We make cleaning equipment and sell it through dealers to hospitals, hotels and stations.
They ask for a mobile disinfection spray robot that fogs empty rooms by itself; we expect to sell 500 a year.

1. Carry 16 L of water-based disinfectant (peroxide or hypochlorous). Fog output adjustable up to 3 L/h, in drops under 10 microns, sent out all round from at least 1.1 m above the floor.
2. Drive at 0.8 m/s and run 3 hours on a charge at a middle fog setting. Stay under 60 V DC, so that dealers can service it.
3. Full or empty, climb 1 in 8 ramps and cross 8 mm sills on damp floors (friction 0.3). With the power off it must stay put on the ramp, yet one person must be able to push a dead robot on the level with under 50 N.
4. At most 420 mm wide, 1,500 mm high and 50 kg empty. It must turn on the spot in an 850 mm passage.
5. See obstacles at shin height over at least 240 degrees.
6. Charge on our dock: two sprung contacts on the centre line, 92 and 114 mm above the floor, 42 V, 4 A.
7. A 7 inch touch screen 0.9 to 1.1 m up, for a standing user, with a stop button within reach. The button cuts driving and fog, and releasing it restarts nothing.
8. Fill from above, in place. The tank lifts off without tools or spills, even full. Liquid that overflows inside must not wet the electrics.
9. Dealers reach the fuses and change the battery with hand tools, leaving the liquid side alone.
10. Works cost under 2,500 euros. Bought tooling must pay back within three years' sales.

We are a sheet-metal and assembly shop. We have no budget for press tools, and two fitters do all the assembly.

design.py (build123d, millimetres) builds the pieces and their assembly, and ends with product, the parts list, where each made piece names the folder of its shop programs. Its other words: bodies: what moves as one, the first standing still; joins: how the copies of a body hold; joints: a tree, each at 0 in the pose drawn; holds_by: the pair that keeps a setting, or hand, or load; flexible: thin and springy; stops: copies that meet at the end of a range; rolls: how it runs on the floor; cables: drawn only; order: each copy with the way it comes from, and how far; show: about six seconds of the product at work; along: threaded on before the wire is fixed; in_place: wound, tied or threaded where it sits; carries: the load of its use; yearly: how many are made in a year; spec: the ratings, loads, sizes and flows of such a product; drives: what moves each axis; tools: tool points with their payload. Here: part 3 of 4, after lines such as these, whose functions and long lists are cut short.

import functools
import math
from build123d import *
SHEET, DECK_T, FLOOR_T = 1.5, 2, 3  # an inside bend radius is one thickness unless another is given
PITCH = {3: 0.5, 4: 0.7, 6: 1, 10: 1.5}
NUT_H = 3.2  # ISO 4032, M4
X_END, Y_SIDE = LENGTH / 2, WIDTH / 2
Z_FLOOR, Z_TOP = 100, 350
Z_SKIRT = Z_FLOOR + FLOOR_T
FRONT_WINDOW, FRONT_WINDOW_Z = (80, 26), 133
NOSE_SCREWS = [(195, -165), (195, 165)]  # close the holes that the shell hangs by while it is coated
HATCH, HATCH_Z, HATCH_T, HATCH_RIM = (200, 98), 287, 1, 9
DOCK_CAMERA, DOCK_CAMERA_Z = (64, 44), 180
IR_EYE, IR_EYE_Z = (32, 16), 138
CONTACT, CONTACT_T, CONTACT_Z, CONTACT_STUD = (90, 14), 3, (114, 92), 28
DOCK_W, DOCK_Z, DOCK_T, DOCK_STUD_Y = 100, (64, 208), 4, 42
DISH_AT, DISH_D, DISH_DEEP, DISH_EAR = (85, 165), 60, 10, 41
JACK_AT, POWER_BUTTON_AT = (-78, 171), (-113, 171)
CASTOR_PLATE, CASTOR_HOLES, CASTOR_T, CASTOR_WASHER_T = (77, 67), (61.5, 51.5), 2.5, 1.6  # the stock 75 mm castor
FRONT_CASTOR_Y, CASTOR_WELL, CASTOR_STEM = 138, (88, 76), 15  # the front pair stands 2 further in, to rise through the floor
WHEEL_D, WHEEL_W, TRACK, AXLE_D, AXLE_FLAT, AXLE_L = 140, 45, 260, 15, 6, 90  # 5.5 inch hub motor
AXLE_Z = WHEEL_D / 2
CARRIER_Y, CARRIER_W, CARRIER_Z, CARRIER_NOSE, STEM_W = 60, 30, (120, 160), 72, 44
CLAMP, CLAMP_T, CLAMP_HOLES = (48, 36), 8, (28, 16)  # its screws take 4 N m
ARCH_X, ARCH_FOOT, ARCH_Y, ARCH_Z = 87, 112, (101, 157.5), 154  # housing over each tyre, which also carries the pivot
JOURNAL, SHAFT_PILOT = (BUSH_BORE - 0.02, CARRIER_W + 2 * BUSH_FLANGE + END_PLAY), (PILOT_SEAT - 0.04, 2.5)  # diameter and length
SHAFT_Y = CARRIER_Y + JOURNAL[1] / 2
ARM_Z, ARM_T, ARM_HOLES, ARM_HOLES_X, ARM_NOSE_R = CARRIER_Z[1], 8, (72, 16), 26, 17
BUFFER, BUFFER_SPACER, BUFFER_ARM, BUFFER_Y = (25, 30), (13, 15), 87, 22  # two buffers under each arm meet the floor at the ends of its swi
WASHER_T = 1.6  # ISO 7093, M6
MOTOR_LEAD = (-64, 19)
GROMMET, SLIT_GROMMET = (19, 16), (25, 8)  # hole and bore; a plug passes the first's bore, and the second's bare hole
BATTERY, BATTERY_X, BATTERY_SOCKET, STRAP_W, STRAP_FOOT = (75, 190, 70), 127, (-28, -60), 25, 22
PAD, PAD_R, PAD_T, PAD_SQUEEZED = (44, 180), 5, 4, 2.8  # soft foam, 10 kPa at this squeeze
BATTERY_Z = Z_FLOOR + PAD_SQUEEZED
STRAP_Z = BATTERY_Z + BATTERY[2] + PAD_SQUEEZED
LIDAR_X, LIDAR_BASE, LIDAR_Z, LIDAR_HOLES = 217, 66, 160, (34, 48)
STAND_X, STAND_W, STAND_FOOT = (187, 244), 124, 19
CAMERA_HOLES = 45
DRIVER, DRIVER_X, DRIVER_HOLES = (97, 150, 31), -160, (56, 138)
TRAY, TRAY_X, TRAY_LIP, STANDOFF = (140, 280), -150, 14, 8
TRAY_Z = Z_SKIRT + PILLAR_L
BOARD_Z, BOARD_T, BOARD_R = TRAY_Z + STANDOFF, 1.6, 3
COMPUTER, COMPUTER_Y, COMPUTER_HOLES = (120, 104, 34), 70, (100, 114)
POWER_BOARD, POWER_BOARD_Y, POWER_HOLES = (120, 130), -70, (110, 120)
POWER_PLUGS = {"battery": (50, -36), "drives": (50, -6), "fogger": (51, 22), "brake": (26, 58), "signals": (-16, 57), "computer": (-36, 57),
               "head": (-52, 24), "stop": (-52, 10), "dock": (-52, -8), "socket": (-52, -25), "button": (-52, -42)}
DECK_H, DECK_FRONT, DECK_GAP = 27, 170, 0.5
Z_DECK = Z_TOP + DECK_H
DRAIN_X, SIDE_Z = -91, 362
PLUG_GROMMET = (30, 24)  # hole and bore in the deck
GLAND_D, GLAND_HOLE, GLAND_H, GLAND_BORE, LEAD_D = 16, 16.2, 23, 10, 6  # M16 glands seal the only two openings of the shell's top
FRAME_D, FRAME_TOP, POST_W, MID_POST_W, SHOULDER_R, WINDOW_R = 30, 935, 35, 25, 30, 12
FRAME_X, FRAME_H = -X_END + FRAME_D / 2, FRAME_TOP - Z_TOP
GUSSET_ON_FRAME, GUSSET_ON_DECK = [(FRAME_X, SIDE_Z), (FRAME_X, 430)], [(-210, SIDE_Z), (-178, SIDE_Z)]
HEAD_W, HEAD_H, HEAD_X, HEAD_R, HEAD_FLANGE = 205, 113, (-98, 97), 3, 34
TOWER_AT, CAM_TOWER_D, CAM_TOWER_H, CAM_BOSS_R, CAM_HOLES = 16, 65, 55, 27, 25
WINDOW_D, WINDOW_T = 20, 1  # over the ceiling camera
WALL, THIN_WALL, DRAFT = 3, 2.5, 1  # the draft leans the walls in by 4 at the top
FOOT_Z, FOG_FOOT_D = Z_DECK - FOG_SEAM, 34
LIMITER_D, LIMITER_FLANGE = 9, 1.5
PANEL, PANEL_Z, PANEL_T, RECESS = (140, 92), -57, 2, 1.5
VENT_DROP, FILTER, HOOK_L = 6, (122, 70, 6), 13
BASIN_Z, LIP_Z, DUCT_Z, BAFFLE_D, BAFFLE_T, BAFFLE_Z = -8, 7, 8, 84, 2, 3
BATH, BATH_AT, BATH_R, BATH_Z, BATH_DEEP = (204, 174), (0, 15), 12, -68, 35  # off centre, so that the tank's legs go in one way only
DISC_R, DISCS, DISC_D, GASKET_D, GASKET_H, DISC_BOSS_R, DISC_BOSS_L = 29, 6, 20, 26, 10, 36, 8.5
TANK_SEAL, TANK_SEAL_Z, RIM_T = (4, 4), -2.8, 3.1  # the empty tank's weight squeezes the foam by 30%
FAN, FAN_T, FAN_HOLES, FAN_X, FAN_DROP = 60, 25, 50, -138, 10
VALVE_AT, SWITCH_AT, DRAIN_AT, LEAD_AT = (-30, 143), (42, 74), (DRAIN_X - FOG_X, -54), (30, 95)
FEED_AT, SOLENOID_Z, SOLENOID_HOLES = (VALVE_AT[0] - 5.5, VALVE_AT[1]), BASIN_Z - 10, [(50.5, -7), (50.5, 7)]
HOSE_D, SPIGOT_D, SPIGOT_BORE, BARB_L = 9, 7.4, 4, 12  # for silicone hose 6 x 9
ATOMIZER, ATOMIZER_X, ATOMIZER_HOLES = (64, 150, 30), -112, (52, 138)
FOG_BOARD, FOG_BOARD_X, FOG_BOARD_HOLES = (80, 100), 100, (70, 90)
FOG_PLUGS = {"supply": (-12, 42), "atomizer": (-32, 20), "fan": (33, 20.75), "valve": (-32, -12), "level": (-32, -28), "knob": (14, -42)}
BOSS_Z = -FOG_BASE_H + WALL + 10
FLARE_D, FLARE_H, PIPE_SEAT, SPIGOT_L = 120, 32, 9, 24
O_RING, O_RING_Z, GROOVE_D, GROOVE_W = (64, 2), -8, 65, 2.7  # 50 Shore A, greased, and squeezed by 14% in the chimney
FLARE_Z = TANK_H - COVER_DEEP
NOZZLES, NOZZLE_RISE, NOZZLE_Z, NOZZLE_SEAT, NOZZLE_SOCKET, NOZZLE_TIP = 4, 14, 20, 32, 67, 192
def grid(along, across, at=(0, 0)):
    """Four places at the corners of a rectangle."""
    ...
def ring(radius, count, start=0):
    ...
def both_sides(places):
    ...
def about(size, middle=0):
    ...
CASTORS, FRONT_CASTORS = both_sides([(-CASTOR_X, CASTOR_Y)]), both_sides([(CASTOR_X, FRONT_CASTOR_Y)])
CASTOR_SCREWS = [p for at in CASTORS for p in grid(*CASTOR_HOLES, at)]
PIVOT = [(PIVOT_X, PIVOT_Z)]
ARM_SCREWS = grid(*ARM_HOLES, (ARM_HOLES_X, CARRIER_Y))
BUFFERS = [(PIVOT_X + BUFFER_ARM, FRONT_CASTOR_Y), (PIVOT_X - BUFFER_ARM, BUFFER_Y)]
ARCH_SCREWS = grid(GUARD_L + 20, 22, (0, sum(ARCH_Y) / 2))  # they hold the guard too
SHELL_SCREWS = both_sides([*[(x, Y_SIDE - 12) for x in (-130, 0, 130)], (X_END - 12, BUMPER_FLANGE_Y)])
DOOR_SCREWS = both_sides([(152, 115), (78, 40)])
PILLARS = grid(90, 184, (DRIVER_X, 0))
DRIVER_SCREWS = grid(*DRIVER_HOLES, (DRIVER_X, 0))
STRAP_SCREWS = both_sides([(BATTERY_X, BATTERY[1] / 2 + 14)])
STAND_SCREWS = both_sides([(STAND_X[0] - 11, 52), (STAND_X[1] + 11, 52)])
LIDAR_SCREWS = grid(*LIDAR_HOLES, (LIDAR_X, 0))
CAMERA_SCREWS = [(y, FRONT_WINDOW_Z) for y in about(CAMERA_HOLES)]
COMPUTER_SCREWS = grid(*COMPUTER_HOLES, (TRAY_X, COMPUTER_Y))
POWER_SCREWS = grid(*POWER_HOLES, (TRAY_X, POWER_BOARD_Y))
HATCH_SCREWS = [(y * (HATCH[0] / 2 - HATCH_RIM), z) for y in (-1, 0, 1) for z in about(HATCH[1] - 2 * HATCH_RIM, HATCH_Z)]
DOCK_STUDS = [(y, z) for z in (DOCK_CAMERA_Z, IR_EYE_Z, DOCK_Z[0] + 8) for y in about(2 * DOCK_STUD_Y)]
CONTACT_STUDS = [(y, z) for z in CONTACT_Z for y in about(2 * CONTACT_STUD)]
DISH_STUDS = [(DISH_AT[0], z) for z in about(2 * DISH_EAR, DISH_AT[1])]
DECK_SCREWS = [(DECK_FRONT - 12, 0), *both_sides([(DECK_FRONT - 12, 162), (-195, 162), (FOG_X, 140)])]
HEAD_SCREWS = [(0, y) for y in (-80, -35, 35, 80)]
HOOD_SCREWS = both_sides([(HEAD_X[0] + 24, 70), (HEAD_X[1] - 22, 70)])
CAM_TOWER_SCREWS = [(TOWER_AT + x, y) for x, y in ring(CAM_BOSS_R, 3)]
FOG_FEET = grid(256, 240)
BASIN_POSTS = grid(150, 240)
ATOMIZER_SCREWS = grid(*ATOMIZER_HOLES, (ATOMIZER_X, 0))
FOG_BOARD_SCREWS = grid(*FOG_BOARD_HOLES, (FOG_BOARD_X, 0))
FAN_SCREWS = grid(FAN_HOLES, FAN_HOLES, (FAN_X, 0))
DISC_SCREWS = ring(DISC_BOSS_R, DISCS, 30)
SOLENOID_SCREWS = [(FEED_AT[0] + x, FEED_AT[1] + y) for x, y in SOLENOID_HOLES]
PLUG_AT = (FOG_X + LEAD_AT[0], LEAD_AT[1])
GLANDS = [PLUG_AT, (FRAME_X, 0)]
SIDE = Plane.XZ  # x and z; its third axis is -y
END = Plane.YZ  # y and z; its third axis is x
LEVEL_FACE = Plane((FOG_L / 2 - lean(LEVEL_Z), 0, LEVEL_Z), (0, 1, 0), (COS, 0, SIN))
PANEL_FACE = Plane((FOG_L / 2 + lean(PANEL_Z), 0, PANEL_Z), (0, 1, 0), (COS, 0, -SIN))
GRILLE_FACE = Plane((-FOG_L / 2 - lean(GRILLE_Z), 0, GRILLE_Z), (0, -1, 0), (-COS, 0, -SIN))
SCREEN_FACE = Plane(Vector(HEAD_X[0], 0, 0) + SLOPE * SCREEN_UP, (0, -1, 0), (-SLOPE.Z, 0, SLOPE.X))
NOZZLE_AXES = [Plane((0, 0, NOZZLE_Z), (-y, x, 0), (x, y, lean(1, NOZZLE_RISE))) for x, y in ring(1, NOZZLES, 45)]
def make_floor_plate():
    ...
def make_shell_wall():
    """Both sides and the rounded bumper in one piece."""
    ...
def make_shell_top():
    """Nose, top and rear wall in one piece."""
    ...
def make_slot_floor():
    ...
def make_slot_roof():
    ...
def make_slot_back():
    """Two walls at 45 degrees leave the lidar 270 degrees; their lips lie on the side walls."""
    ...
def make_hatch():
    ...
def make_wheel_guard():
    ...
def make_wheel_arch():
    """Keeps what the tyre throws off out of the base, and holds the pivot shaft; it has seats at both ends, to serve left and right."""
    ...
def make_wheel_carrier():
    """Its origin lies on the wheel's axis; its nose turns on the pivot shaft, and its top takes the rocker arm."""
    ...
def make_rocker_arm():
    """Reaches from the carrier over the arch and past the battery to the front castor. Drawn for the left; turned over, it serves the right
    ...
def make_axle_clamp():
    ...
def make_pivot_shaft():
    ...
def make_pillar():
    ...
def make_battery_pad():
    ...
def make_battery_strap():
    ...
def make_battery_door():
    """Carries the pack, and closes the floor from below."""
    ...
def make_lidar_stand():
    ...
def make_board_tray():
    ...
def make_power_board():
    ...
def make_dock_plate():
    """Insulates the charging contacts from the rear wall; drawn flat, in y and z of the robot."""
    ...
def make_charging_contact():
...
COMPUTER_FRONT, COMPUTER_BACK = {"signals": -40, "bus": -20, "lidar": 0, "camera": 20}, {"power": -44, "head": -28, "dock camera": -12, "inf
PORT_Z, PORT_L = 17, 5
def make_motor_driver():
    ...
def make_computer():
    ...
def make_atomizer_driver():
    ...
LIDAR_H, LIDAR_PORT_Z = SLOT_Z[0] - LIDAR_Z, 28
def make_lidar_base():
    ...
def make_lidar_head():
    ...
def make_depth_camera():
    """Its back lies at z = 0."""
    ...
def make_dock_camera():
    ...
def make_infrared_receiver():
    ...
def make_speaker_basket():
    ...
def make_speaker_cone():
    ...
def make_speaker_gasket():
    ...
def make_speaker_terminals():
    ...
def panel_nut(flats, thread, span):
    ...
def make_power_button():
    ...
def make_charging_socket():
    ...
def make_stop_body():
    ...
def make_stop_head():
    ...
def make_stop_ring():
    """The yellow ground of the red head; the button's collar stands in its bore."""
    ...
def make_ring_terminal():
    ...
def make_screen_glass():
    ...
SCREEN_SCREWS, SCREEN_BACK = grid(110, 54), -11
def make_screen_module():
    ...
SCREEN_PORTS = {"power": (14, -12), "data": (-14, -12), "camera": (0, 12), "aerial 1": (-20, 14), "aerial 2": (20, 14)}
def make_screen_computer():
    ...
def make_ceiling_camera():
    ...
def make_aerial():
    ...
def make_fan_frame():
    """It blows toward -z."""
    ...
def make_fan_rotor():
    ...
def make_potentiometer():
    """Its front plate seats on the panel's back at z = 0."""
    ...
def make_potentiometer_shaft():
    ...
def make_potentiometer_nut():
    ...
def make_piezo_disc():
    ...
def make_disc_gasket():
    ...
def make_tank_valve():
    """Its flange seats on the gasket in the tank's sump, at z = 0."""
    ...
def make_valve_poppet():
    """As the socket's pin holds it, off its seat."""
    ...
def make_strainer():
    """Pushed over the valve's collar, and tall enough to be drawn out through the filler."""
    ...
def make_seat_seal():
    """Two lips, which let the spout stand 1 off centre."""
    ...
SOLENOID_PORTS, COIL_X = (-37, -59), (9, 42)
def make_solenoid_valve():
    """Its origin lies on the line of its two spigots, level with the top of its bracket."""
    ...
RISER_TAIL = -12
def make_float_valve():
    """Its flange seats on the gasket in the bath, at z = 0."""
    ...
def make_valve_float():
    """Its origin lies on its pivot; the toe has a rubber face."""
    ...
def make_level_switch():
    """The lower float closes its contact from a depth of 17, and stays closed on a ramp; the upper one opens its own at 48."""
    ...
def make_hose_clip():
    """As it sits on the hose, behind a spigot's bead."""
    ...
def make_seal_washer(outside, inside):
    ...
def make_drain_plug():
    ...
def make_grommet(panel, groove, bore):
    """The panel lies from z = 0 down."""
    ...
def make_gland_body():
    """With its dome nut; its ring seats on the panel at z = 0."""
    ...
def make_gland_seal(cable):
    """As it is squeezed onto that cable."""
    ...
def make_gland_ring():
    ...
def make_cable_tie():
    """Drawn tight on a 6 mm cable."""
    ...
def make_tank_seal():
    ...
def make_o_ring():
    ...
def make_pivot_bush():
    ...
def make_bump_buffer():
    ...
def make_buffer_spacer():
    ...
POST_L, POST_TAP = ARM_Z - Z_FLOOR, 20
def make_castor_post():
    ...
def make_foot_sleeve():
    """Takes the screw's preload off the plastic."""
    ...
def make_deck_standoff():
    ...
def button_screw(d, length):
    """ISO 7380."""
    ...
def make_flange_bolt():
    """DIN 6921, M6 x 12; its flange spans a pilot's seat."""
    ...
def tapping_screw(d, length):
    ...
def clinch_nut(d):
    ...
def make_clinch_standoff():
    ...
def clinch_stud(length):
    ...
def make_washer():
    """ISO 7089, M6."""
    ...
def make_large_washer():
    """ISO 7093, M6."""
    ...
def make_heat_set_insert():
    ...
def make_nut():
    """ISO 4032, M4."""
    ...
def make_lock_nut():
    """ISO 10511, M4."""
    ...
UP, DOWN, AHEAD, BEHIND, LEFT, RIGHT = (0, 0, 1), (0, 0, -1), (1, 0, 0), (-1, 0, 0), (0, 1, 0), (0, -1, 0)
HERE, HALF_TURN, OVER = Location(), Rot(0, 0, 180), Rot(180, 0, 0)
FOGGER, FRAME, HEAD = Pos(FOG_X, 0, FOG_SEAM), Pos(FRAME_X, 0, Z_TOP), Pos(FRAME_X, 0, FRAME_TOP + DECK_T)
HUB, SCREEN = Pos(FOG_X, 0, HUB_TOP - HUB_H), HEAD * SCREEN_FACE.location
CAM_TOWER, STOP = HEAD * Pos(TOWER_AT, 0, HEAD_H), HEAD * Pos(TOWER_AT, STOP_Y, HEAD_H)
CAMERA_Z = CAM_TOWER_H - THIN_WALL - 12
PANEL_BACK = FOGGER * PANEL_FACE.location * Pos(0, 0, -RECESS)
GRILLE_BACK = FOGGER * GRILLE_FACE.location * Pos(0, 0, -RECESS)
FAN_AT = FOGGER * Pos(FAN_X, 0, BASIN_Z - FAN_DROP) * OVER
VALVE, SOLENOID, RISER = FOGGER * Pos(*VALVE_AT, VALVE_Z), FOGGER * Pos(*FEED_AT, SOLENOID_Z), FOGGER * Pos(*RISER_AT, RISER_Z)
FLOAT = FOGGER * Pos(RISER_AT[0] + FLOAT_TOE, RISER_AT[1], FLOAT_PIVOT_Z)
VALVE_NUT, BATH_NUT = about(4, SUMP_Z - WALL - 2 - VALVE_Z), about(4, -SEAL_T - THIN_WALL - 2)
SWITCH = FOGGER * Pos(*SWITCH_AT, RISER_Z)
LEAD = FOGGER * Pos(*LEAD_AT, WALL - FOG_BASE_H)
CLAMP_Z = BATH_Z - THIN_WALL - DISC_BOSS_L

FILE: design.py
SIDES = [HERE, HALF_TURN]  # left and right share their pieces
MOTORS = [side * Plane((0, TRACK / 2, AXLE_Z), AHEAD, LEFT).location for side in SIDES]
BRAKES = [MOTORS[0], MOTORS[1] * HALF_TURN]  # both levers point to the rear
CARRIERS = [Pos(0, y, AXLE_Z) for y in (CARRIER_Y, -CARRIER_Y)]
WALL_IN, LEAD_R = -X_END + SHEET, 21
DOCK_IN = WALL_IN + DOCK_T


def level(places, z, way=UP, within=HERE):
    """Seats on a level face; a screw's head, or a nut's body, points that way."""
    return [within * Pos(x, y, z) * (HERE if way == UP else OVER) for x, y in places]


def upright(places, x, way):
    """Seats on a face across the robot, at places in y and z."""
    return [Plane((x, y, z), (0, way[0], 0), way).location for y, z in places]


def sideways(places, y, outward=1):
    """Seats on both sides of the robot, at places in x and z."""
    return [Plane((x, side * y, z), AHEAD, (0, side * outward, 0)).location for side in (1, -1) for x, z in places]


DRAIN = sideways([(DRAIN_X, SIDE_Z)], Y_SIDE)[1]
SPIGOTS = {  # each points along its -z, from its root
    "socket": FOGGER * Pos(*FEED_AT, FEED_Z), "inlet": SOLENOID * Pos(0, 0, SOLENOID_PORTS[0]) * OVER, "outlet": SOLENOID * Pos(0, 0, SOLENOID_PORTS[1]),
    "riser": RISER * Pos(0, 0, RISER_TAIL), "bath": FOGGER * Pos(*DRAIN_AT, BATH_Z - THIN_WALL), "plug": DRAIN * Pos(0, 0, -6.5)}
PLACES = {
    **{f"Castor {part}": level(CASTORS, Z_FLOOR) for part in ("plate", "fork", "hub", "tread")},
    **{f"Front castor {part}": level(FRONT_CASTORS, Z_FLOOR) for part in ("stem", "fork", "hub", "tread")},
    "Castor nut": level(CASTOR_SCREWS, Z_SKIRT),
    "Castor washer": level(CASTOR_SCREWS, Z_FLOOR - CASTOR_T, DOWN),
    "Castor screw, thread lock": level(CASTOR_SCREWS, Z_FLOOR - CASTOR_T - CASTOR_WASHER_T, DOWN),
    "Floor nut": level(DRIVER_SCREWS + STAND_SCREWS, Z_FLOOR, DOWN),
    "Wheel arch": SIDES,
    "Arch nut": level(both_sides(ARCH_SCREWS), Z_SKIRT + FLOOR_T),
    "Arch screw, thread lock": level(both_sides(ARCH_SCREWS), Z_FLOOR - SHEET, DOWN),
    "Driver screw": level(DRIVER_SCREWS, Z_SKIRT + 2),
    "Bracket screw": level(STAND_SCREWS, Z_SKIRT + SHEET),
    "Strap nut": level(STRAP_SCREWS, Z_FLOOR - DECK_T, DOWN),
    "Strap screw": level(STRAP_SCREWS, Z_FLOOR + SHEET),
    "Door nut": level(DOOR_SCREWS, Z_SKIRT),
    "Door screw": level(DOOR_SCREWS, Z_FLOOR - DECK_T, DOWN),
    "Cable tie": [Pos(x - LEAD_R, y, Z_SKIRT + PORT_Z - LEAD_R) * Rot(0, -45, 0) * Pos(LEAD_R, 0, 0) for x, y in both_sides([MOTOR_LEAD])] + [LEAD * Pos(0, 0, 4.5)],
    "Floor grommet": level(both_sides([MOTOR_LEAD]), Z_SKIRT) + [LEAD],
    "Pillar": level(PILLARS, Z_SKIRT),
    "Pillar screw, thread lock": level(PILLARS, Z_FLOOR, DOWN),
    "Tray screw": level(PILLARS, TRAY_Z + SHEET),
    "Pivot shaft": sideways(PIVOT, SHAFT_Y),
    "Shaft screw, thread lock": sideways(PIVOT, ARCH_Y[1]),
    "Pivot washer": sideways(PIVOT, SHAFT_Y - JOURNAL[1], -1),
    "Pivot screw, thread lock": sideways(PIVOT, SHAFT_Y - JOURNAL[1] - WASHER_T, -1),
    "Wheel carrier": CARRIERS,
    "Outer bush": sideways(PIVOT, CARRIER_Y + CARRIER_W / 2),
    "Inner bush": sideways(PIVOT, CARRIER_Y - CARRIER_W / 2, -1),
    "Rocker arm": [Pos(0, 0, ARM_Z + ARM_T / 2) * way for way in (HERE, OVER)],
    "Arm screw, thread lock": level(both_sides(ARM_SCREWS), ARM_Z + ARM_T),
    "Castor post": level(FRONT_CASTORS, Z_FLOOR),
    "Post screw, thread lock": level(FRONT_CASTORS, ARM_Z + ARM_T),
    "Buffer spacer": level(both_sides(BUFFERS), ARM_Z),
    "Bump buffer": level(both_sides(BUFFERS), ARM_Z - BUFFER_SPACER[1]),
    "Buffer screw, thread lock": level(both_sides(BUFFERS), ARM_Z + ARM_T),
    "Axle clamp": [carrier * Pos(0, 0, -AXLE_FLAT) for carrier in CARRIERS],
    "Clamp screw, thread lock": [p for carrier in CARRIERS for p in level(grid(*CLAMP_HOLES), -AXLE_FLAT - CLAMP_T, DOWN, carrier)],
    **{part: MOTORS for part in ("Tyre", "Motor drum", "Motor magnet rotor", "Motor cover", "Motor axle", "Motor stator", "Motor winding", "Hall and encoder board")},
    **{f"Motor bearing {race} ring": [motor * Pos(0, 0, z) for motor in MOTORS for z in BEARING_Z] for race in ("inner", "outer")},
    **{f"Brake {part}": BRAKES for part in ("body", "disc", "lever")},
    "Axle seal": [motor * Pos(0, 0, -MOTOR_FACE) for motor in MOTORS],
    "Motor cover screw": [p for motor in MOTORS for p in level(MOTOR_SCREWS, -MOTOR_FACE, DOWN, motor)],
    "Wheel guard": SIDES,
    "Battery pad": [Pos(BATTERY_X, 0, z) for z in (Z_FLOOR, STRAP_Z - PAD_T)],
    "Lidar screw": level(LIDAR_SCREWS, LIDAR_Z - SHEET, DOWN),
    "Camera screw": upright(CAMERA_SCREWS, STAND_X[1] - SHEET, BEHIND),
    "Tray standoff": level(COMPUTER_SCREWS + POWER_SCREWS, TRAY_Z),
    "Board screw": level(COMPUTER_SCREWS, BOARD_Z + 2) + level(POWER_SCREWS, BOARD_Z + BOARD_T),
    "Shell nut": level(SHELL_SCREWS, Z_SKIRT + SHEET),
    "Shell screw": level(SHELL_SCREWS, Z_FLOOR, DOWN),
    "Top nut": level(DECK_SCREWS + NOSE_SCREWS, Z_TOP - SHEET, DOWN),
    "Nose screw": level(NOSE_SCREWS, Z_TOP),
    **{f"Gland {part}": [place * Rot(0, 0, 90) for place in level(GLANDS, Z_TOP)] for part in ("body", "ring", "nut")},
    "Hatch nut": upright(HATCH_SCREWS, WALL_IN, AHEAD),
    "Hatch screw": upright(HATCH_SCREWS, -X_END - HATCH_T, BEHIND),
    "Wall stud": upright(DOCK_STUDS + DISH_STUDS, -X_END, AHEAD),
    "Wall nut": upright(DOCK_STUDS[:4], DOCK_IN + 2, AHEAD) + upright(DOCK_STUDS[4:], DOCK_IN, AHEAD) + upright(DISH_STUDS, WALL_IN + 2, AHEAD),
    "Charging contact": upright([(0, z) for z in CONTACT_Z], WALL_IN, BEHIND),
    "Contact stud": upright(CONTACT_STUDS, WALL_IN - CONTACT_T, AHEAD),
    "Back nut": upright(CONTACT_STUDS[::3], DOCK_IN, AHEAD),  # each terminal is clamped between two nuts, not on the plastic
    "Ring terminal": [p * HALF_TURN for p in upright(CONTACT_STUDS[::3], DOCK_IN + NUT_H, AHEAD)],
    "Contact nut": upright(CONTACT_STUDS[::3], DOCK_IN + NUT_H + 0.8, AHEAD) + upright(CONTACT_STUDS[1:3], DOCK_IN, AHEAD),
    "Cable grommet": [FRAME * Pos(0, 0, DECK_H), CAM_TOWER],
    "Deck standoff": level(DECK_SCREWS, Z_TOP),
    "Deck screw": level(DECK_SCREWS, Z_DECK),
    "Deck side nut": sideways(GUSSET_ON_DECK, Y_SIDE - DECK_T, -1),
    "Fogger nut": level(FOG_FEET, FOOT_Z - DECK_T, DOWN, FOGGER),
    "Foot sleeve": level(FOG_FEET, FOOT_Z, UP, FOGGER),
    "Fogger screw": level(FOG_FEET, FOOT_Z + WALL + LIMITER_FLANGE, UP, FOGGER),
    "Frame face": [FRAME * Pos(x, 0, 0) for x in (-FRAME_D / 2, FRAME_D / 2 - SHEET)],
    "Window liner": [FRAME * side for side in SIDES],
    "Frame side nut": sideways(GUSSET_ON_FRAME, Y_SIDE - SHEET, -1),
    "Frame top nut": level(HEAD_SCREWS, FRAME_H - SHEET, DOWN, FRAME),
    "Gusset": [Pos(0, y, 0) * SIDE.location for y in (Y_SIDE + DECK_T, -Y_SIDE)],
    "Gusset screw, thread lock": sideways(GUSSET_ON_FRAME + GUSSET_ON_DECK, Y_SIDE + DECK_T),
    "Head screw": level(HEAD_SCREWS, 0, UP, HEAD),
    "Head cheek": [HEAD * Pos(0, y, 0) * SIDE.location for y in about(HEAD_W - SHEET - 1)],
    "Hood nut": level(HOOD_SCREWS, SHEET, UP, HEAD),
    "Hood screw": level(HOOD_SCREWS, -DECK_T, DOWN, HEAD),
    "Screen screw": level(SCREEN_SCREWS, SCREEN_BACK - BOARD_T, DOWN, SCREEN),
    "Camera tower insert": level(CAM_TOWER_SCREWS, HEAD_H, DOWN, HEAD),
    "Camera tower screw": level(CAM_TOWER_SCREWS, HEAD_H - SHEET, DOWN, HEAD),
    "Ceiling camera screw": level([(0, y) for y in about(CAM_HOLES)], CAMERA_Z - 1.6, DOWN, CAM_TOWER),
    "Aerial": level([(x, 0) for x in about(33)], CAM_TOWER_H - THIN_WALL, UP, CAM_TOWER),
    "Fogger board screw": level(ATOMIZER_SCREWS, BOSS_Z + 2, UP, FOGGER) + level(FOG_BOARD_SCREWS, BOSS_Z + BOARD_T, UP, FOGGER),
    **{part: level(ring(DISC_R, DISCS), CLAMP_Z, UP, FOGGER) for part in ("Piezo disc", "Disc gasket")},
    "Disc clamp screw": level(DISC_SCREWS, CLAMP_Z - DECK_T, DOWN, FOGGER),
    "Fan screw": level(FAN_SCREWS, BASIN_Z - FAN_DROP - FAN_T, DOWN, FOGGER),

    "Solenoid screw": level(SOLENOID_SCREWS, SOLENOID_Z - SHEET, DOWN, FOGGER),
    "Hose clip": [place * Pos(0, 0, -5) * HALF_TURN for place in SPIGOTS.values()],
    "Basin screw": level(BASIN_POSTS, BASIN_Z + THIN_WALL, UP, FOGGER),
    "Tank cover": [FOGGER * Pos(0, 0, FLARE_Z) * side for side in SIDES],
    **{part: [HUB * axis.location * Pos(0, 0, NOZZLE_SEAT) for axis in NOZZLE_AXES] for part in ("Nozzle socket", "Nozzle")},
}
REAR = {name: upright([at], x, BEHIND)[0] for name, at, x in (
    ("hatch", (0, HATCH_Z), -X_END), ("dish", DISH_AT, WALL_IN), ("socket", JACK_AT, -X_END), ("button", POWER_BUTTON_AT, -X_END),
    ("camera", (0, DOCK_CAMERA_Z), DOCK_IN), ("infrared", (0, IR_EYE_Z), DOCK_IN))}
SPEAKER = REAR["dish"] * Pos(0, 0, SHEET - DISH_DEEP - 2) * HALF_TURN


def placed(name, piece):
    return [place * piece for place in PLACES[name]]


if __name__ == "__main__":
    assembly = Compound(children=[
        HERE * make_floor_plate(),  # Floor plate-1
        HERE * make_shell_wall(),  # Shell wall-1
        HERE * make_shell_top(),  # Shell top-1
        HERE * make_slot_floor(),  # Slot floor-1
        HERE * make_slot_roof(),  # Slot roof-1
        HERE * make_slot_back(),  # Slot back-1
        REAR["hatch"] * make_hatch(),  # Hatch-1
        *placed("Wheel guard", make_wheel_guard()),  # Wheel guard
        *placed("Wheel arch", make_wheel_arch()),  # Wheel arch
        *placed("Castor plate", make_castor_plate()),  # Castor plate
        *placed("Castor fork", make_castor_fork()),  # Castor fork
        *placed("Castor hub", make_castor_hub()),  # Castor hub
        *placed("Castor tread", make_castor_tread()),  # Castor tread
        *placed("Front castor stem", make_castor_stem()),  # Front castor stem
        *placed("Front castor fork", make_castor_fork()),  # Front castor fork
        *placed("Front castor hub", make_castor_hub()),  # Front castor hub
        *placed("Front castor tread", make_castor_tread()),  # Front castor tread
        *placed("Pivot shaft", make_pivot_shaft()),  # Pivot shaft
        *placed("Wheel carrier", make_wheel_carrier()),  # Wheel carrier
        *placed("Outer bush", make_pivot_bush()),  # Outer bush
        *placed("Inner bush", make_pivot_bush()),  # Inner bush
        *placed("Rocker arm", make_rocker_arm()),  # Rocker arm
        *placed("Castor post", make_castor_post()),  # Castor post
        *placed("Buffer spacer", make_buffer_spacer()),  # Buffer spacer
        *placed("Bump buffer", make_bump_buffer()),  # Bump buffer
        *placed("Axle clamp", make_axle_clamp()),  # Axle clamp
        *placed("Tyre", make_tyre()),  # Tyre
        *placed("Motor drum", make_motor_drum()),  # Motor drum
        *placed("Motor magnet rotor", make_magnet_ring()),  # Motor magnet rotor
        *placed("Motor cover", make_motor_cover()),  # Motor cover
        *placed("Motor axle", make_motor_axle()),  # Motor axle
        *placed("Motor stator", make_stator()),  # Motor stator
        *placed("Motor winding", make_winding()),  # Motor winding
        *placed("Hall and encoder board", make_hall_board()),  # Hall and encoder board
        *placed("Motor bearing inner ring", make_bearing_inner()),  # Motor bearing inner ring
        *placed("Motor bearing outer ring", make_bearing_outer()),  # Motor bearing outer ring
        *placed("Axle seal", make_axle_seal()),  # Axle seal
        *placed("Brake body", make_brake_body()),  # Brake body
        *placed("Brake disc", make_brake_disc()),  # Brake disc
        *placed("Brake lever", make_brake_lever()),  # Brake lever
        *placed("Motor cover screw", button_screw(4, 8)),  # Motor cover screw
        *placed("Floor grommet", make_grommet(FLOOR_T, *SLIT_GROMMET)),  # Floor grommet
        *placed("Cable tie", make_cable_tie()),  # Cable tie
        Pos(DRIVER_X, 0, Z_SKIRT) * make_motor_driver(),  # Motor driver-1
        HERE * make_battery_door(),  # Battery door-1
        Pos(BATTERY_X, 0, BATTERY_Z) * make_battery(),  # Battery-1
        *placed("Battery pad", make_battery_pad()),  # Battery pad
        Pos(BATTERY_X, 0, 0) * make_battery_strap(),  # Battery strap-1
        HERE * make_lidar_stand(),  # Lidar stand-1
        Pos(LIDAR_X, 0, LIDAR_Z) * make_lidar_base(),  # Lidar base-1
        Pos(LIDAR_X, 0, LIDAR_Z) * make_lidar_head(),  # Lidar head-1
        Pos(STAND_X[1], 0, FRONT_WINDOW_Z) * END.location * make_depth_camera(),  # Depth camera-1
        *placed("Pillar", make_pillar()),  # Pillar
        HERE * make_board_tray(),  # Board tray-1
        Pos(TRAY_X, COMPUTER_Y, BOARD_Z) * make_computer(),  # Navigation computer-1
        Pos(TRAY_X, POWER_BOARD_Y, BOARD_Z) * make_power_board(),  # Power board-1
        Pos(WALL_IN, 0, 0) * END.location * make_dock_plate(),  # Dock plate-1
        *placed("Charging contact", make_charging_contact()),  # Charging contact
        *placed("Ring terminal", make_ring_terminal()),  # Ring terminal
        REAR["camera"] * make_dock_camera(),  # Dock camera-1
        REAR["infrared"] * make_infrared_receiver(),  # Infrared receiver-1
        REAR["dish"] * make_speaker_dish(),  # Speaker dish-1
        SPEAKER * make_speaker_basket(),  # Speaker basket-1
        SPEAKER * make_speaker_cone(),  # Speaker cone-1
        SPEAKER * make_speaker_gasket(),  # Speaker gasket-1
        SPEAKER * make_speaker_terminals(),  # Speaker terminals-1
        REAR["socket"] * make_charging_socket(),  # Charging socket-1
        REAR["socket"] * panel_nut(14, 12, (-SHEET - 4, -SHEET)),  # Charging socket nut-1
        REAR["button"] * make_power_button(),  # Power button-1
        REAR["button"] * panel_nut(25, 22, (-SHEET - 3, -SHEET)),  # Power button nut-1
        *placed("Cable grommet", make_grommet(SHEET, *GROMMET)),  # Cable grommet
        *placed("Deck standoff", make_deck_standoff()),  # Deck standoff
        *placed("Gland body", make_gland_body()),  # Gland body
        *placed("Gland ring", make_gland_ring()),  # Gland ring
        *placed("Gland nut", panel_nut(22, GLAND_D, (-SHEET - 5, -SHEET))),  # Gland nut
        PLACES["Gland body"][0] * make_gland_seal(LEAD_D),  # Fogger gland seal-1
        PLACES["Gland body"][1] * make_gland_seal(GLAND_BORE),  # Head gland seal-1
        HERE * make_deck(),  # Deck-1
        Pos(*PLUG_AT, Z_DECK) * make_grommet(DECK_T, *PLUG_GROMMET),  # Deck grommet-1
        DRAIN * make_drain_plug(),  # Drain plug-1
        DRAIN * panel_nut(11, 8, (-DECK_T - 4, -DECK_T)),  # Drain plug nut-1
        *placed("Frame face", make_frame_face()),  # Frame face
        FRAME * make_frame_band(),  # Frame band-1
        *placed("Window liner", make_window_liner()),  # Window liner
        FRAME * make_frame_sill(),  # Frame sill-1
        *placed("Gusset", make_gusset()),  # Gusset
        HEAD * make_head_plate(),  # Head plate-1
        HEAD * make_grommet(DECK_T, *GROMMET),  # Head grommet-1
        HEAD * make_head_hood(),  # Head hood-1
        *placed("Head cheek", make_head_cheek()),  # Head cheek
        SCREEN * make_screen_glass(),  # Screen glass-1
        SCREEN * make_screen_module(),  # Screen module-1
        SCREEN * Pos(0, 0, SCREEN_BACK) * make_screen_computer(),  # Screen computer-1
        CAM_TOWER * make_camera_tower(),  # Camera tower-1
        CAM_TOWER * Pos(0, 0, CAM_TOWER_H - WINDOW_T) * make_camera_window(),  # Camera window-1
        CAM_TOWER * Pos(0, 0, CAMERA_Z) * make_ceiling_camera(),  # Ceiling camera-1
        *placed("Aerial", make_aerial()),  # Aerial
        STOP * make_stop_ring(),  # Stop button ring-1
        STOP * make_stop_body(),  # Stop button body-1
        STOP * make_stop_head(),  # Stop button head-1
        STOP * panel_nut(19, 16, (-SHEET - 3, -SHEET)),  # Stop button nut-1
        FOGGER * make_fogger_base(),  # Fogger base-1
        *placed("Foot sleeve", make_foot_sleeve()),  # Foot sleeve
        FOGGER * Pos(ATOMIZER_X, 0, BOSS_Z) * make_atomizer_driver(),  # Atomizer driver-1
        FOGGER * Pos(FOG_BOARD_X, 0, BOSS_Z) * make_fog_board(),  # Fog board-1
        PANEL_BACK * make_control_panel(),  # Control panel-1
        PANEL_BACK * make_potentiometer(),  # Potentiometer body-1
        PANEL_BACK * make_potentiometer_shaft(),  # Potentiometer shaft-1
        PANEL_BACK * make_potentiometer_nut(),  # Potentiometer nut-1
        PANEL_BACK * Pos(0, 0, 4) * make_fog_knob(),  # Fog knob-1
        GRILLE_BACK * make_air_grille(),  # Air grille-1
        GRILLE_BACK * Pos(0, -VENT_DROP, 0) * make_air_filter(),  # Air filter-1
        FOGGER * make_basin(),  # Basin-1
        *placed("Piezo disc", make_piezo_disc()),  # Piezo disc
        *placed("Disc gasket", make_disc_gasket()),  # Disc gasket
        FOGGER * Pos(0, 0, CLAMP_Z) * make_disc_clamp(),  # Disc clamp-1
        FOGGER * Pos(0, 0, BAFFLE_Z) * make_splash_baffle(),  # Splash baffle-1
        FAN_AT * make_fan_frame(),  # Fan frame-1
        FAN_AT * make_fan_rotor(),  # Fan rotor-1
        SWITCH * make_level_switch(),  # Level switch-1
        SWITCH * Pos(0, 0, -1.5) * make_seal_washer(16, 8),  # Level switch seal-1
        SWITCH * panel_nut(13, 8, BATH_NUT),  # Level switch nut-1
        RISER * make_float_valve(),  # Float valve-1
        FLOAT * make_valve_float(),  # Valve float-1
        RISER * Pos(0, 0, -1.5) * make_seal_washer(18, 12),  # Float valve seal-1
        RISER * panel_nut(17, 12, BATH_NUT),  # Float valve nut-1
        SOLENOID * make_solenoid_valve(),  # Solenoid valve-1
        FOGGER * Pos(*VALVE_AT, BASIN_Z) * make_seat_seal(),  # Seat seal-1
        *placed("Hose clip", make_hose_clip()),  # Hose clip
        FOGGER * Pos(0, 0, TANK_SEAL_Z) * make_tank_seal(),  # Tank seal-1
        FOGGER * make_tank(),  # Tank-1
        FOGGER * LEVEL_FACE.location * Pos(0, 0, -WALL) * make_level_window(),  # Level window-1
        FOGGER * make_tank_floor(),  # Tank floor-1
        VALVE * make_tank_valve(),  # Tank valve-1
        VALVE * make_valve_poppet(),  # Valve poppet-1
        VALVE * Pos(0, 0, -1.5) * make_seal_washer(24, 16),  # Tank valve seal-1
        VALVE * panel_nut(22, 16, VALVE_NUT),  # Tank valve nut-1
        VALVE * Pos(0, 0, 2) * make_strainer(),  # Strainer-1
        FOGGER * make_rear_trim(),  # Rear trim-1
        *placed("Tank cover", make_tank_cover()),  # Tank cover
        FOGGER * Pos(0, 0, FLARE_Z) * make_pipe_foot(),  # Pipe foot-1
        FOGGER * Pos(0, 0, FLARE_Z + O_RING_Z) * make_o_ring(),  # Pipe seal-1
        FOGGER * Pos(0, 0, FLARE_Z + PIPE_SEAT) * make_mist_pipe(),  # Mist pipe-1
        HUB * make_nozzle_hub(),  # Nozzle hub-1
        *placed("Nozzle socket", make_nozzle_socket()),  # Nozzle socket
        *placed("Nozzle", make_nozzle()),  # Nozzle
        *placed("Castor nut", clinch_nut(6)),  # Castor nut
        *placed("Arch nut", clinch_nut(6)),  # Arch nut
        *placed("Fogger nut", clinch_nut(6)),  # Fogger nut
        *placed("Floor nut", clinch_nut(4)),  # Floor nut
        *placed("Door nut", clinch_nut(4)),  # Door nut
        *placed("Strap nut", clinch_nut(4)),  # Strap nut
        *placed("Shell nut", clinch_nut(4)),  # Shell nut
        *placed("Top nut", clinch_nut(4)),  # Top nut
        *placed("Deck side nut", clinch_nut(5)),  # Deck side nut
        *placed("Frame side nut", clinch_nut(5)),  # Frame side nut
        *placed("Frame top nut", clinch_nut(4)),  # Frame top nut
        *placed("Hood nut", clinch_nut(4)),  # Hood nut
        *placed("Hatch nut", clinch_nut(3)),  # Hatch nut
        *placed("Tray standoff", make_clinch_standoff()),  # Tray standoff
        *placed("Wall stud", clinch_stud(15)),  # Wall stud
        *placed("Contact stud", clinch_stud(18)),  # Contact stud
        *placed("Wall nut", make_lock_nut()),  # Wall nut
        *placed("Contact nut", make_lock_nut()),  # Contact nut
        *placed("Back nut", make_nut()),  # Back nut
        *placed("Castor washer", make_washer()),  # Castor washer
        *placed("Castor screw, thread lock", button_screw(6, 12)),  # Castor screw, thread lock
        *placed("Arch screw, thread lock", button_screw(6, 12)),  # Arch screw, thread lock
        *placed("Pillar screw, thread lock", make_flange_bolt()),  # Pillar screw, thread lock
        *placed("Shaft screw, thread lock", make_flange_bolt()),  # Shaft screw, thread lock
        *placed("Pivot washer", make_large_washer()),  # Pivot washer
        *placed("Pivot screw, thread lock", make_flange_bolt()),  # Pivot screw, thread lock
        *placed("Arm screw, thread lock", button_screw(6, 20)),  # Arm screw, thread lock
        *placed("Post screw, thread lock", button_screw(10, 20)),  # Post screw, thread lock
        *placed("Tray screw", button_screw(6, 12)),  # Tray screw
        *placed("Fogger screw", button_screw(6, 12)),  # Fogger screw
        *placed("Buffer screw, thread lock", button_screw(6, 30)),  # Buffer screw, thread lock
        *placed("Clamp screw, thread lock", button_screw(6, 20)),  # Clamp screw, thread lock
        *placed("Nose screw", button_screw(4, 8)),  # Nose screw
        *placed("Driver screw", button_screw(4, 8)),  # Driver screw
        *placed("Bracket screw", button_screw(4, 8)),  # Bracket screw
        *placed("Strap screw", button_screw(4, 6)),  # Strap screw
        *placed("Door screw", button_screw(4, 8)),  # Door screw
        *placed("Shell screw", button_screw(4, 8)),  # Shell screw
        *placed("Deck screw", button_screw(4, 8)),  # Deck screw
        *placed("Gusset screw, thread lock", button_screw(5, 8)),  # Gusset screw, thread lock
        *placed("Head screw", button_screw(4, 8)),  # Head screw
        *placed("Hood screw", button_screw(4, 8)),  # Hood screw
        *placed("Lidar screw", button_screw(3, 6)),  # Lidar screw
        *placed("Camera screw", button_screw(3, 6)),  # Camera screw
        *placed("Board screw", button_screw(3, 6)),  # Board screw
        *placed("Hatch screw", button_screw(3, 6)),  # Hatch screw
        *placed("Screen screw", button_screw(3, 6)),  # Screen screw
        *placed("Camera tower insert", make_heat_set_insert()),  # Camera tower insert
        *placed("Camera tower screw", button_screw(4, 8)),  # Camera tower screw
        *placed("Ceiling camera screw", tapping_screw(2.9, 9.5)),  # Ceiling camera screw
        *placed("Fogger board screw", tapping_screw(2.9, 9.5)),  # Fogger board screw
        *placed("Solenoid screw", tapping_screw(3.5, 9.5)),  # Solenoid screw
        *placed("Disc clamp screw", tapping_screw(3.5, 9.5)),  # Disc clamp screw
        *placed("Basin screw", tapping_screw(3.5, 9.5)),  # Basin screw
        FOGGER * Pos(0, 0, BAFFLE_Z + BAFFLE_T) * tapping_screw(3.5, 9.5),  # Baffle screw-1
        *placed("Fan screw", tapping_screw(3.5, 32)),  # Fan screw
    ])


# ---------------------------------------------------------------- The product


def copies(*names, side=None):
    """Every copy of these pieces; side 0 or 1 gives the left or the right half of them."""
    found = []
    for name in names:
        count = len(PLACES.get(name, [HERE]))
        numbers = range(count) if side is None else range(side * count // 2, (side + 1) * count // 2)
        found += [f"{name}-{k + 1}" for k in numbers]
    return found


def spot(place, *point):
    """A point of a placed piece, in the robot's frame."""
    return [round(v, 3) for v in (place * Pos(*point)).position]


def heading(place, *way):
    return [round(v, 5) for v in (place * Pos(*way)).position - place.position]


def made(name, material, finish, **more):
    return {name: {"folder": name.lower().replace(" ", "_"), "material": material, "finish": finish, **more}}


def unit(bought, *parts):
    """A bought unit; each part is a name, material, finish and grams, then its threads."""
    return {name: {"bought": bought, "material": material, "finish": finish, "grams": grams, **({"threads": threads} if threads else {})}
            for name, material, finish, grams, *threads in parts}


def thread(male, d, span, at=(0, 0), pitch=None):
    return {"male": male, "d": d, "pitch": pitch or PITCH[d], "from": [*at, span[0]], "to": [*at, span[1]]}


def standard(bought, finish, *names):
    return {name: {"bought": bought, "finish": finish} for name in names}


def joined(kind, names, to):
    return [[copy, to, kind] for copy in copies(*names)]


def put(names, way, travel=30):
    return {"put": names if isinstance(names, list) else copies(names), "from": list(way), "travel": travel}


def aside(name, steps, way, travel):
    """Builds a group on the bench, then puts it on."""
    return [{"group": name, "steps": steps}, put([f"@{name}"], way, travel)]


def first(*names):
    return {"put": copies(*names)}


def lead(d, *corners, within=HERE, finish="black rubber"):
    """A cable from corner to corner, bent to three and a half diameters."""
    corners = [Vector(spot(within, *c)) for c in corners]
    ways = [(b - a).normalized() for a, b in zip(corners, corners[1:])]
    through = [(corners[0], ways[0])]
    for corner, before, after in zip(corners[1:], ways, ways[1:]):
        reach = 3.5 * d * math.tan(math.radians(before.get_angle(after)) / 2)
        through += [(corner - before * reach, before), (corner + after * reach, after)]
    through.append((corners[-1], ways[-1]))
    return {"d": d, "finish": finish, "through": [["frame", [round(v, 2) for v in p], [round(v, 4) for v in w]] for p, w in through]}


def motor_cable(body, side):
    """Leaves the axle's bore, hangs in a loop that takes the rocker's swing, and rises through the floor."""
    x, y, z = MOTOR_LEAD[0], side * MOTOR_LEAD[1], Z_SKIRT + PORT_Z
    cable = lead(6, (x, y, Z_FLOOR - 14), (x, y, z), (DRIVER_FACE, y, z))
    cable["through"][:0] = [[body, [0, side * (TRACK / 2 - AXLE_L), AXLE_Z], [0, -side, 0]]]
    return cable


def drop(plug, z):
    """The last two corners of a cable that comes down on a plug of the power board."""
    x, y = TRAY_X + POWER_PLUGS[plug][0], POWER_BOARD_Y + POWER_PLUGS[plug][1]
    return (x, y, z), (x, y, BOARD_Z + BOARD_T + PLUG_H)


def driver_lead(name, x, z):
    """The first three corners of a cable that leaves the motor driver, and rises at x."""
    y = DRIVER_PORTS[name]
    return (DRIVER_FACE, y, DRIVER_Z), (x, y, DRIVER_Z), (x, y, z)


def fog_drop(plug, z):
    x, y = FOG_BOARD_X + FOG_PLUGS[plug][0], FOG_PLUGS[plug][1]
    return (x, y, z), (x, y, BOSS_Z + BOARD_T + PLUG_H)


def hose(start, end, *corners):
    """Silicone 6 x 9, pushed right over both spigots."""
    return lead(HOSE_D, spot(SPIGOTS[start], 0, 0, -1), *corners, spot(SPIGOTS[end], 0, 0, -1), finish="white rubber")


def disc_lead(at, y):
    """Folded twice under the bath."""
    folds = [(x, y, ATOMIZER_Z + rise) for x, rise in ((-60, 28), (-60, 14), (48, 14), (48, 0))]
    return lead(2, (*at, CLAMP_Z), (*at, folds[0][2]), *folds, (ATOMIZER_FACE, y, ATOMIZER_Z), within=FOGGER, finish="yellow rubber")


def port(name, x):
    """The last two corners of a cable that runs in from x to a port of the computer."""
    side, y = (1, COMPUTER_FRONT[name]) if name in COMPUTER_FRONT else (-1, COMPUTER_BACK[name])
    return [(at, COMPUTER_Y + y, BOARD_Z + PORT_Z) for at in (x, TRAY_X + side * (COMPUTER[0] / 2 + PORT_L))]


def screen_port(name):
    return [spot(SCREEN, *SCREEN_PORTS[name], z) for z in (-40, SCREEN_BACK - BOARD_T - PORT_L)]


PLUG_H = 3
DRIVER_FACE, DRIVER_Z = DRIVER_X + DRIVER[0] / 2 + PORT_L, Z_SKIRT + PORT_Z
ATOMIZER_FACE, ATOMIZER_Z = ATOMIZER_X + ATOMIZER[0] / 2 + PORT_L, BOSS_Z + 10
BATTERY_PLUG = (BATTERY_X + BATTERY_SOCKET[0], BATTERY_SOCKET[1], BATTERY_Z + BATTERY[2] + 6)
LEAD_Z, CAMERA_MID = LIDAR_Z + LIDAR_PORT_Z, STAND_X[1] + 12
TERMINALS = [spot(place, 18, 0, 2.2) for place in PLACES["Ring terminal"]]

WHITE, BLACK, SHELL_STEEL = "#d9dce4 paint", "#1b1b20 paint", "steel DC01"
FOG_WHITE, FOG_BLACK = "#e9e6ee plastic", "#1a1d22 plastic"
HUB_MOTOR = ("brushless hub motor 5.5 inch, direct drive, 36 V 150 W, 4 N m rated, 10 N m peak, N35SH magnets, Hall sensors and 1024-line encoder, "
             "with spring-applied brake 5 N m, 36 V 8 W, latching hand release and its switch")
TURNING = ("Tyre", "Motor drum", "Motor magnet rotor", "Motor cover", "Motor bearing outer ring", "Axle seal", "Motor cover screw", "Brake disc")
FIXED = ("Motor axle", "Motor stator", "Motor winding", "Hall and encoder board", "Motor bearing inner ring", "Brake body")
ROCKER = ("Wheel carrier", "Outer bush", "Inner bush", "Axle clamp", "Clamp screw, thread lock", "Rocker arm", "Arm screw, thread lock", "Castor post", "Post screw, thread lock",
          "Front castor stem", "Buffer spacer", "Bump buffer", "Buffer screw, thread lock")
HANDS = ("left", "right")
CORNERS = [(f"{end} {hand}", name, k, "frame" if end == "rear" else f"{hand} rocker", at)  # name, pieces, their number, what carries it, and place
           for end, name, places in (("rear", "Castor", CASTORS), ("front", "Front castor", FRONT_CASTORS)) for k, (hand, at) in enumerate(zip(HANDS, places), 1)]
SCREEN_OUT, PANEL_OUT, GRILLE_OUT, LEVEL_IN = SCREEN_FACE.z_dir, PANEL_FACE.z_dir, GRILLE_FACE.z_dir, -LEVEL_FACE.z_dir

product = {
    "name": "Mobile disinfection spray robot",
    "yearly": 500,
    "pieces": {
        **made("Floor plate", "mild steel S235", WHITE),
        **{k: v for name in ("Shell wall", "Shell top", "Slot floor", "Slot roof", "Slot back", "Hatch", "Battery door", "Deck", "Gusset", "Frame face", "Frame band",
                             "Window liner", "Frame sill", "Head plate", "Head hood", "Head cheek") for k, v in made(name, SHELL_STEEL, WHITE).items()},
        **made("Wheel guard", SHELL_STEEL, BLACK),
        **made("Wheel arch", "mild steel S235", "zinc steel"),
        **made("Rocker arm", "structural steel S355", "zinc steel"),
        **made("Axle clamp", "structural steel S355", "zinc steel"),
        **made("Wheel carrier", "aluminium 6061-T6", "aluminium"),
        **made("Pivot shaft", "stainless steel 303", "stainless steel"),
        **made("Pillar", "aluminium 6061-T6", "aluminium"),
        **made("Battery pad", "foam", "black"),
        **made("Battery strap", SHELL_STEEL, "zinc steel"),
        **made("Lidar stand", SHELL_STEEL, "zinc steel"),
        **made("Board tray", SHELL_STEEL, "zinc steel"),
        **made("Power board", "FR4", "green"),
        **made("Dock plate", "acetal (POM)", "grey plastic"),
        **made("Charging contact", "brass C260", "nickel"),
        **made("Speaker dish", "ABS", "#d9dce4 plastic"),
        **made("Camera tower", "ABS", FOG_WHITE),
        **made("Camera window", "acrylic", "clear"),
        **{k: v for name in ("Fogger base", "Tank", "Tank floor", "Fog knob", "Air grille", "Pipe foot") for k, v in made(name, "ABS", FOG_WHITE).items()},
        **{k: v for name in ("Mist pipe", "Nozzle hub", "Nozzle socket", "Nozzle") for k, v in made(name, "PVC", FOG_WHITE).items()},
        **made("Tank cover", "ABS", FOG_BLACK),
        **made("Rear trim", "ABS", FOG_BLACK),
        **made("Control panel", "ABS", FOG_BLACK),
        **made("Level window", "acrylic", "#2a2d33 plastic"),  # smoked and see-through
        **made("Basin", "PP", "grey plastic"),
        **made("Splash baffle", "PP", "white plastic"),
        **made("Disc clamp", "stainless steel 304", "stainless steel"),
        **made("Air filter", "foam", "black"),
        **made("Fog board", "FR4", "green"),
        **unit("black swivel castor 75 x 25, polyurethane tread on a grey hub, 100 high, plate 77 x 67 with holes at 61.5 x 51.5, 75 kg",
               ("Castor plate", "zinc steel", BLACK, 153), ("Castor fork", "zinc steel", BLACK, 194), ("Castor hub", "PA6", "#77787c plastic", 42), ("Castor tread", "polyurethane", "black rubber", 45)),
        **unit("black swivel castor 75 x 25, polyurethane tread on a grey hub, 100 high, stem M10 x 15, 60 kg",
               ("Front castor stem", "zinc steel", BLACK, 70, thread(True, 10, (0, CASTOR_STEM))), ("Front castor fork", "zinc steel", BLACK, 194),
               ("Front castor hub", "PA6", "#77787c plastic", 42), ("Front castor tread", "polyurethane", "black rubber", 45)),
        **unit("hexagon standoff M10 x 60, 19 across flats, both ends tapped, steel",
               ("Castor post", "steel", "zinc steel", 122, thread(False, 10, (0, POST_TAP)), thread(False, 10, (POST_L, POST_L - POST_TAP)))),
        **unit(HUB_MOTOR,
               ("Tyre", "rubber", "black rubber", 230), ("Motor drum", "aluminium", "aluminium", 290, *[thread(False, 4, (MOTOR_WALL - MOTOR_FACE, MOTOR_WALL - MOTOR_FACE + 6), at) for at in MOTOR_SCREWS]),
               ("Motor magnet rotor", "steel", "nickel", 290), ("Motor cover", "aluminium", "aluminium", 120), ("Motor axle", "steel", "blackened steel", 130),
               ("Motor stator", "electrical steel", "steel", 640), ("Motor winding", "copper", "copper", 380), ("Hall and encoder board", "FR4", "green", 8),
               ("Motor bearing inner ring", "bearing steel", "steel", 10), ("Motor bearing outer ring", "bearing steel", "steel", 20), ("Axle seal", "rubber NBR", "black rubber", 3),
               ("Brake body", "steel", "blackened steel", 720), ("Brake disc", "steel with friction lining", "dark grey paint", 70), ("Brake lever", "steel", "blackened steel", 15),
               ("Motor cover screw", "steel", "zinc steel", 1.3, thread(True, 4, (0, -8)))),
        **unit("flanged composite bush 12 x 14 x 12, flange 20", *[(name, "mild steel strip with sintered bronze and PTFE lining", "tin", 4.9) for name in ("Outer bush", "Inner bush")]),
        **unit("rubber buffer 25 x 30, one tapped hole M6", ("Bump buffer", "rubber NR", "black rubber", 24, thread(False, 6, (0, -9)))),
        **unit("aluminium spacer M6 x 15, bore 6.4, outside 13", ("Buffer spacer", "aluminium", "aluminium", 4)),
        **unit("large washer M6, 6.4 x 18 x 1.6, zinc plated, ISO 7093", ("Pivot washer", "steel", "zinc steel", 2.8)),
        **{name: {"bought": f"{kind} grommet for a {groove} mm hole, {groove} x {bore}, {panel} mm panel", "material": "rubber", "finish": "black rubber", "grams": 2, "flexible": True}
           for name, kind, panel, groove, bore in (("Floor grommet", "slit rubber", FLOOR_T, *SLIT_GROMMET), ("Cable grommet", "rubber", SHEET, *GROMMET),
                                                   ("Head grommet", "rubber", DECK_T, *GROMMET), ("Deck grommet", "rubber", DECK_T, *PLUG_GROMMET))},
        **unit("nylon sealing gland M16 x 1.5 for cables of 4.5 to 10 mm, IP68, tightened on a 1.5 mm panel", ("Gland body", "PA6", "light grey plastic", 5.4, thread(True, GLAND_D, (1, -7), pitch=1.5)),
               ("Gland ring", "rubber EPDM", "black rubber", 0.1), *[(f"{cable} gland seal", "rubber EPDM", "black rubber", 0.9) for cable in ("Fogger", "Head")],
               ("Gland nut", "PA6", "light grey plastic", 1.3, thread(False, GLAND_D, (-SHEET, -SHEET - 5), pitch=1.5))),
        **unit("spring hose clip for 9 mm hose, 5 wide, stainless", ("Hose clip", "stainless spring steel 301", "stainless steel", 0.8)),
        **unit("nylon cable tie, 2.5 wide, 80 N, closed on a 6 mm cable", ("Cable tie", "PA6", "black plastic", 0.2)),
        **unit("EPDM foam cord 4 x 4, spliced to a ring, semi-closed cells, 4 kPa at 30%", ("Tank seal", "foam", "black", 4)),
        "Pipe seal": {"bought": f"ORING {O_RING[0]}x{O_RING[1]}", "material": "silicone", "finish": "white rubber"},
        **unit("two-channel servo driver for hub motors, 24 to 48 V, 15 A a channel, CAN, enable input, two brake outputs", ("Motor driver", "aluminium", "black paint", 430)),
        **unit("lithium-ion battery pack 37 V 10.4 Ah, 10 x 4 cells 18650, with protection board and thermistor", ("Battery", "lithium-ion cells", "blue plastic", 2200)),
        **unit("2D lidar scanner, 20 m, 10 Hz, with brushless motor and encoder, 5 V 3 W",
               ("Lidar base", "ABS", "black plastic", 130, *[thread(False, 3, (0, 8), at) for at in grid(*LIDAR_HOLES)]), ("Lidar head", "ABS", "black plastic", 60)),
        **unit("depth camera, USB, 5 V 2 W", ("Depth camera", "aluminium", "black plastic", 70, *[thread(False, 3, (0, 8), (x, 0)) for x in about(CAMERA_HOLES)])),
        **unit("fanless navigation computer with inertial sensor, CAN, USB, Ethernet, analog inputs and outputs of 3.3 V, 12 V 15 W", ("Navigation computer", "aluminium", "dark grey paint", 620)),
        **unit("docking camera, USB, 5 V 1 W", ("Dock camera", "ABS", "black plastic", 45)),
        **unit("infrared docking receiver, 5 V", ("Infrared receiver", "ABS", "#55565c plastic", 12)),
        **unit("small loudspeaker 50 x 16, 8 ohm, 1 W", ("Speaker basket", "zinc steel", "zinc steel", 35.7),
               ("Speaker gasket", "grey board", "grey", 0.4), ("Speaker terminals", "epoxy board with solder pads", "green", 0.1)),
        "Speaker cone": {"bought": "small loudspeaker 50 x 16, 8 ohm, 1 W", "material": "paper or polyester film", "finish": "black", "grams": 0.5, "flexible": True},
        **unit("crimp ring terminal M4, 1.5 mm2", ("Ring terminal", "copper", "tin", 1)),
        **unit("DC charging socket, panel, M12, 48 V 5 A", ("Charging socket", "PA6-GF30", "black plastic", 3, thread(True, 12, (0, -14), pitch=1)),
               ("Charging socket nut", "brass", "nickel", 2, thread(False, 12, (-SHEET, -SHEET - 4), pitch=1))),
        **unit("latching power push button 22 mm, 48 V 5 A", ("Power button", "aluminium", "#4b4658 paint", 30, thread(True, 22, (0, -16), pitch=1)),
               ("Power button nut", "brass", "nickel", 5, thread(False, 22, (-SHEET, -SHEET - 3), pitch=1))),
        **unit("emergency stop button 16 mm, certified to IEC 60947-5-5, red 30 mm mushroom head, twist release, 2 NC, 3 A, with self-adhesive yellow ring", ("Stop button body", "stainless steel 304", "stainless steel", 14, thread(True, 16, (0, -10), pitch=1)),
               ("Stop button head", "aluminium", "#c3161c paint", 9), ("Stop button ring", "PVC", "#f4c300 plastic", 1), ("Stop button nut", "brass", "nickel", 3, thread(False, 16, (-SHEET, -SHEET - 3), pitch=1))),
        **unit("male-female hexagon standoff M4 x 25 + 8, steel", ("Deck standoff", "steel", "zinc steel", 8, thread(True, 4, (0, -8)), thread(False, 4, (DECK_H - DECK_T, DECK_H - DECK_T - 9)))),
        **unit("flanged compression limiter M6, 9 x 3, flange 18", ("Foot sleeve", "stainless steel 304", "stainless steel", 3.3)),
        **unit("bulkhead drain fitting M8 with hose barb and plug, PP", ("Drain plug", "PP", "black plastic", 2, thread(True, 8, (0, -9), pitch=1)),
               ("Drain plug nut", "PP", "black plastic", 1, thread(False, 8, (-DECK_T, -DECK_T - 4), pitch=1))),
        **unit("7 inch IPS touch display 1024 x 600 with cover glass, 2 W", ("Screen glass", "glass", "#15151a plastic", 26),
               ("Screen module", "glass", "#35588a plastic", 170, *[thread(False, 3, (SCREEN_BACK, SCREEN_BACK + 6), at) for at in SCREEN_SCREWS])),

        **unit("Android single-board computer, four Cortex-A7, 1 GB, 8 GB, Wi-Fi and Bluetooth, 12 V 4 W", ("Screen computer", "FR4", "green", 60)),
        **unit("ceiling camera module, USB, 5 V 1 W", ("Ceiling camera", "FR4", "black plastic", 8)),
        **unit("self-adhesive Wi-Fi and Bluetooth antenna, 2.4 and 5 GHz", ("Aerial", "FR4", "black", 1)),
        **unit("six-channel ultrasonic atomizer driver 1.7 MHz with heat sink, 36 V 120 W", ("Atomizer driver", "aluminium", "aluminium", 380)),
        **unit("rotary potentiometer 16 mm, 100k linear, splined shaft 15, M7", ("Potentiometer body", "zinc steel", "zinc steel", 6.5, thread(True, 7, (1, 7), pitch=0.75)),
               ("Potentiometer shaft", "aluminium", "aluminium", 1.3), ("Potentiometer nut", "brass", "nickel", 0.8, thread(False, 7, (PANEL_T, PANEL_T + 2.5), pitch=0.75))),
        **unit("glass-faced piezo atomizer disc 20 mm in its gasket of 30 Shore A, 1.7 MHz, 0.5 L/h, 20 W", ("Piezo disc", "ceramic", "white", 4), ("Disc gasket", "silicone", "white rubber", 3)),
        **unit("axial fan with brushless motor, 60 x 60 x 25, ribbed frame, 12 V 2.9 W, 5600 rpm, 47 m3/h, 87 Pa", ("Fan frame", "PBT-GF30", "black plastic", 55), ("Fan rotor", "PBT-GF30", "dark grey plastic", 26)),
        **unit("reed level switch with two floats, M8, PP, 0.5 A", ("Level switch", "PP", "white plastic", 12, thread(True, 8, (0, -12), pitch=1.25)), ("Level switch seal", "rubber FKM", "black rubber", 0.4),
               ("Level switch nut", "PP", "white plastic", 0.5, thread(False, 8, BATH_NUT, pitch=1.25))),
        **unit("self-closing tank outlet valve M16 with a 14 mm spout, PP, 6 mm seat, poppet closed by a spring of 2 N", ("Tank valve", "PP", "white plastic", 4, thread(True, 16, (0, -12), pitch=1)),
               ("Valve poppet", "PP", "white plastic", 0.5), ("Tank valve seal", "rubber FKM", "black rubber", 0.7), ("Tank valve nut", "PP", "white plastic", 0.9, thread(False, 16, VALVE_NUT, pitch=1))),
        **unit("push-on strainer 22 x 110, 0.1 mm mesh, PP", ("Strainer", "PP", "white plastic", 8)),
        **unit("two-lip seat seal for water tanks 14 x 24 x 8, FKM", ("Seat seal", "rubber FKM", "black rubber", 3)),
        **unit("direct-acting solenoid valve for gravity feed, normally closed, 0 to 0.2 bar, 4 mm seat, PP with FKM diaphragm, 6 mm spigots, 36 V 4 W", ("Solenoid valve", "PP", "white plastic", 110)),
        **unit("float valve, bottom entry M12, PP, 4 mm seat, FKM pad, hollow float 28 x 48", ("Float valve", "PP", "white plastic", 6, thread(True, 12, (0, RISER_TAIL), pitch=1)),
               ("Valve float", "PP", "white plastic", 7), ("Float valve seal", "rubber FKM", "black rubber", 0.4), ("Float valve nut", "PP", "white plastic", 0.6, thread(False, 12, BATH_NUT, pitch=1))),
        **unit("hex flange bolt M6 x 12, class 8.8, zinc plated, DIN 6921",
               *[(f"{name} screw, thread lock", "steel, class 8.8", "zinc steel", 7.5, thread(True, 6, (-2, -12))) for name in ("Pillar", "Shaft", "Pivot")]),
        **standard("CLINCH M6", "zinc steel", "Castor nut", "Arch nut", "Fogger nut"),
        **standard("CLINCH M4", "zinc steel", "Floor nut", "Door nut", "Strap nut", "Shell nut", "Top nut", "Frame top nut", "Hood nut"),
        **standard("CLINCH M5", "zinc steel", "Deck side nut", "Frame side nut"),
        **standard("CLINCH M3", "zinc steel", "Hatch nut"),
        **standard("STANDOFF M3x8", "zinc steel", "Tray standoff"),
        **standard("STUD M4x15", WHITE, "Wall stud"),
        **standard("STUD M4x18", "stainless steel", "Contact stud"),
        **standard("ISO4032 M4", "zinc steel", "Back nut"),
        **standard("ISO10511 M4", "zinc steel", "Wall nut", "Contact nut"),
        **standard("ISO7380 M6x12", "zinc steel", "Castor screw, thread lock", "Arch screw, thread lock", "Tray screw", "Fogger screw"),
        **standard("ISO7380 M6x30", "zinc steel", "Buffer screw, thread lock"),
        **standard("ISO7380 M6x20", "zinc steel", "Clamp screw, thread lock", "Arm screw, thread lock"),
        **standard("ISO7380 M10x20", "zinc steel", "Post screw, thread lock"),
        **standard("ISO7089 M6", "zinc steel", "Castor washer"),
        **standard("ISO7380 M5x8", "blackened steel", "Gusset screw, thread lock"),
        **standard("ISO7380 M4x6", "blackened steel", "Strap screw"),
        **standard("ISO7380 M4x8", "blackened steel", "Driver screw", "Bracket screw", "Door screw", "Shell screw", "Deck screw", "Head screw", "Hood screw", "Camera tower screw"),
        **standard("ISO7380 M4x8", "stainless steel", "Nose screw"),
        **standard("INSERT M4x6", "brass", "Camera tower insert"),
        **standard("ISO7380 M3x6", "blackened steel", "Lidar screw", "Camera screw", "Board screw", "Hatch screw", "Screen screw"),
        **standard("TAPPING 2.9x9.5", "stainless steel", "Ceiling camera screw", "Fogger board screw"),
        **standard("TAPPING 3.5x9.5", "stainless steel", "Disc clamp screw", "Basin screw", "Baffle screw", "Solenoid screw"),
        **standard("TAPPING 3.5x32", "stainless steel", "Fan screw"),
    },
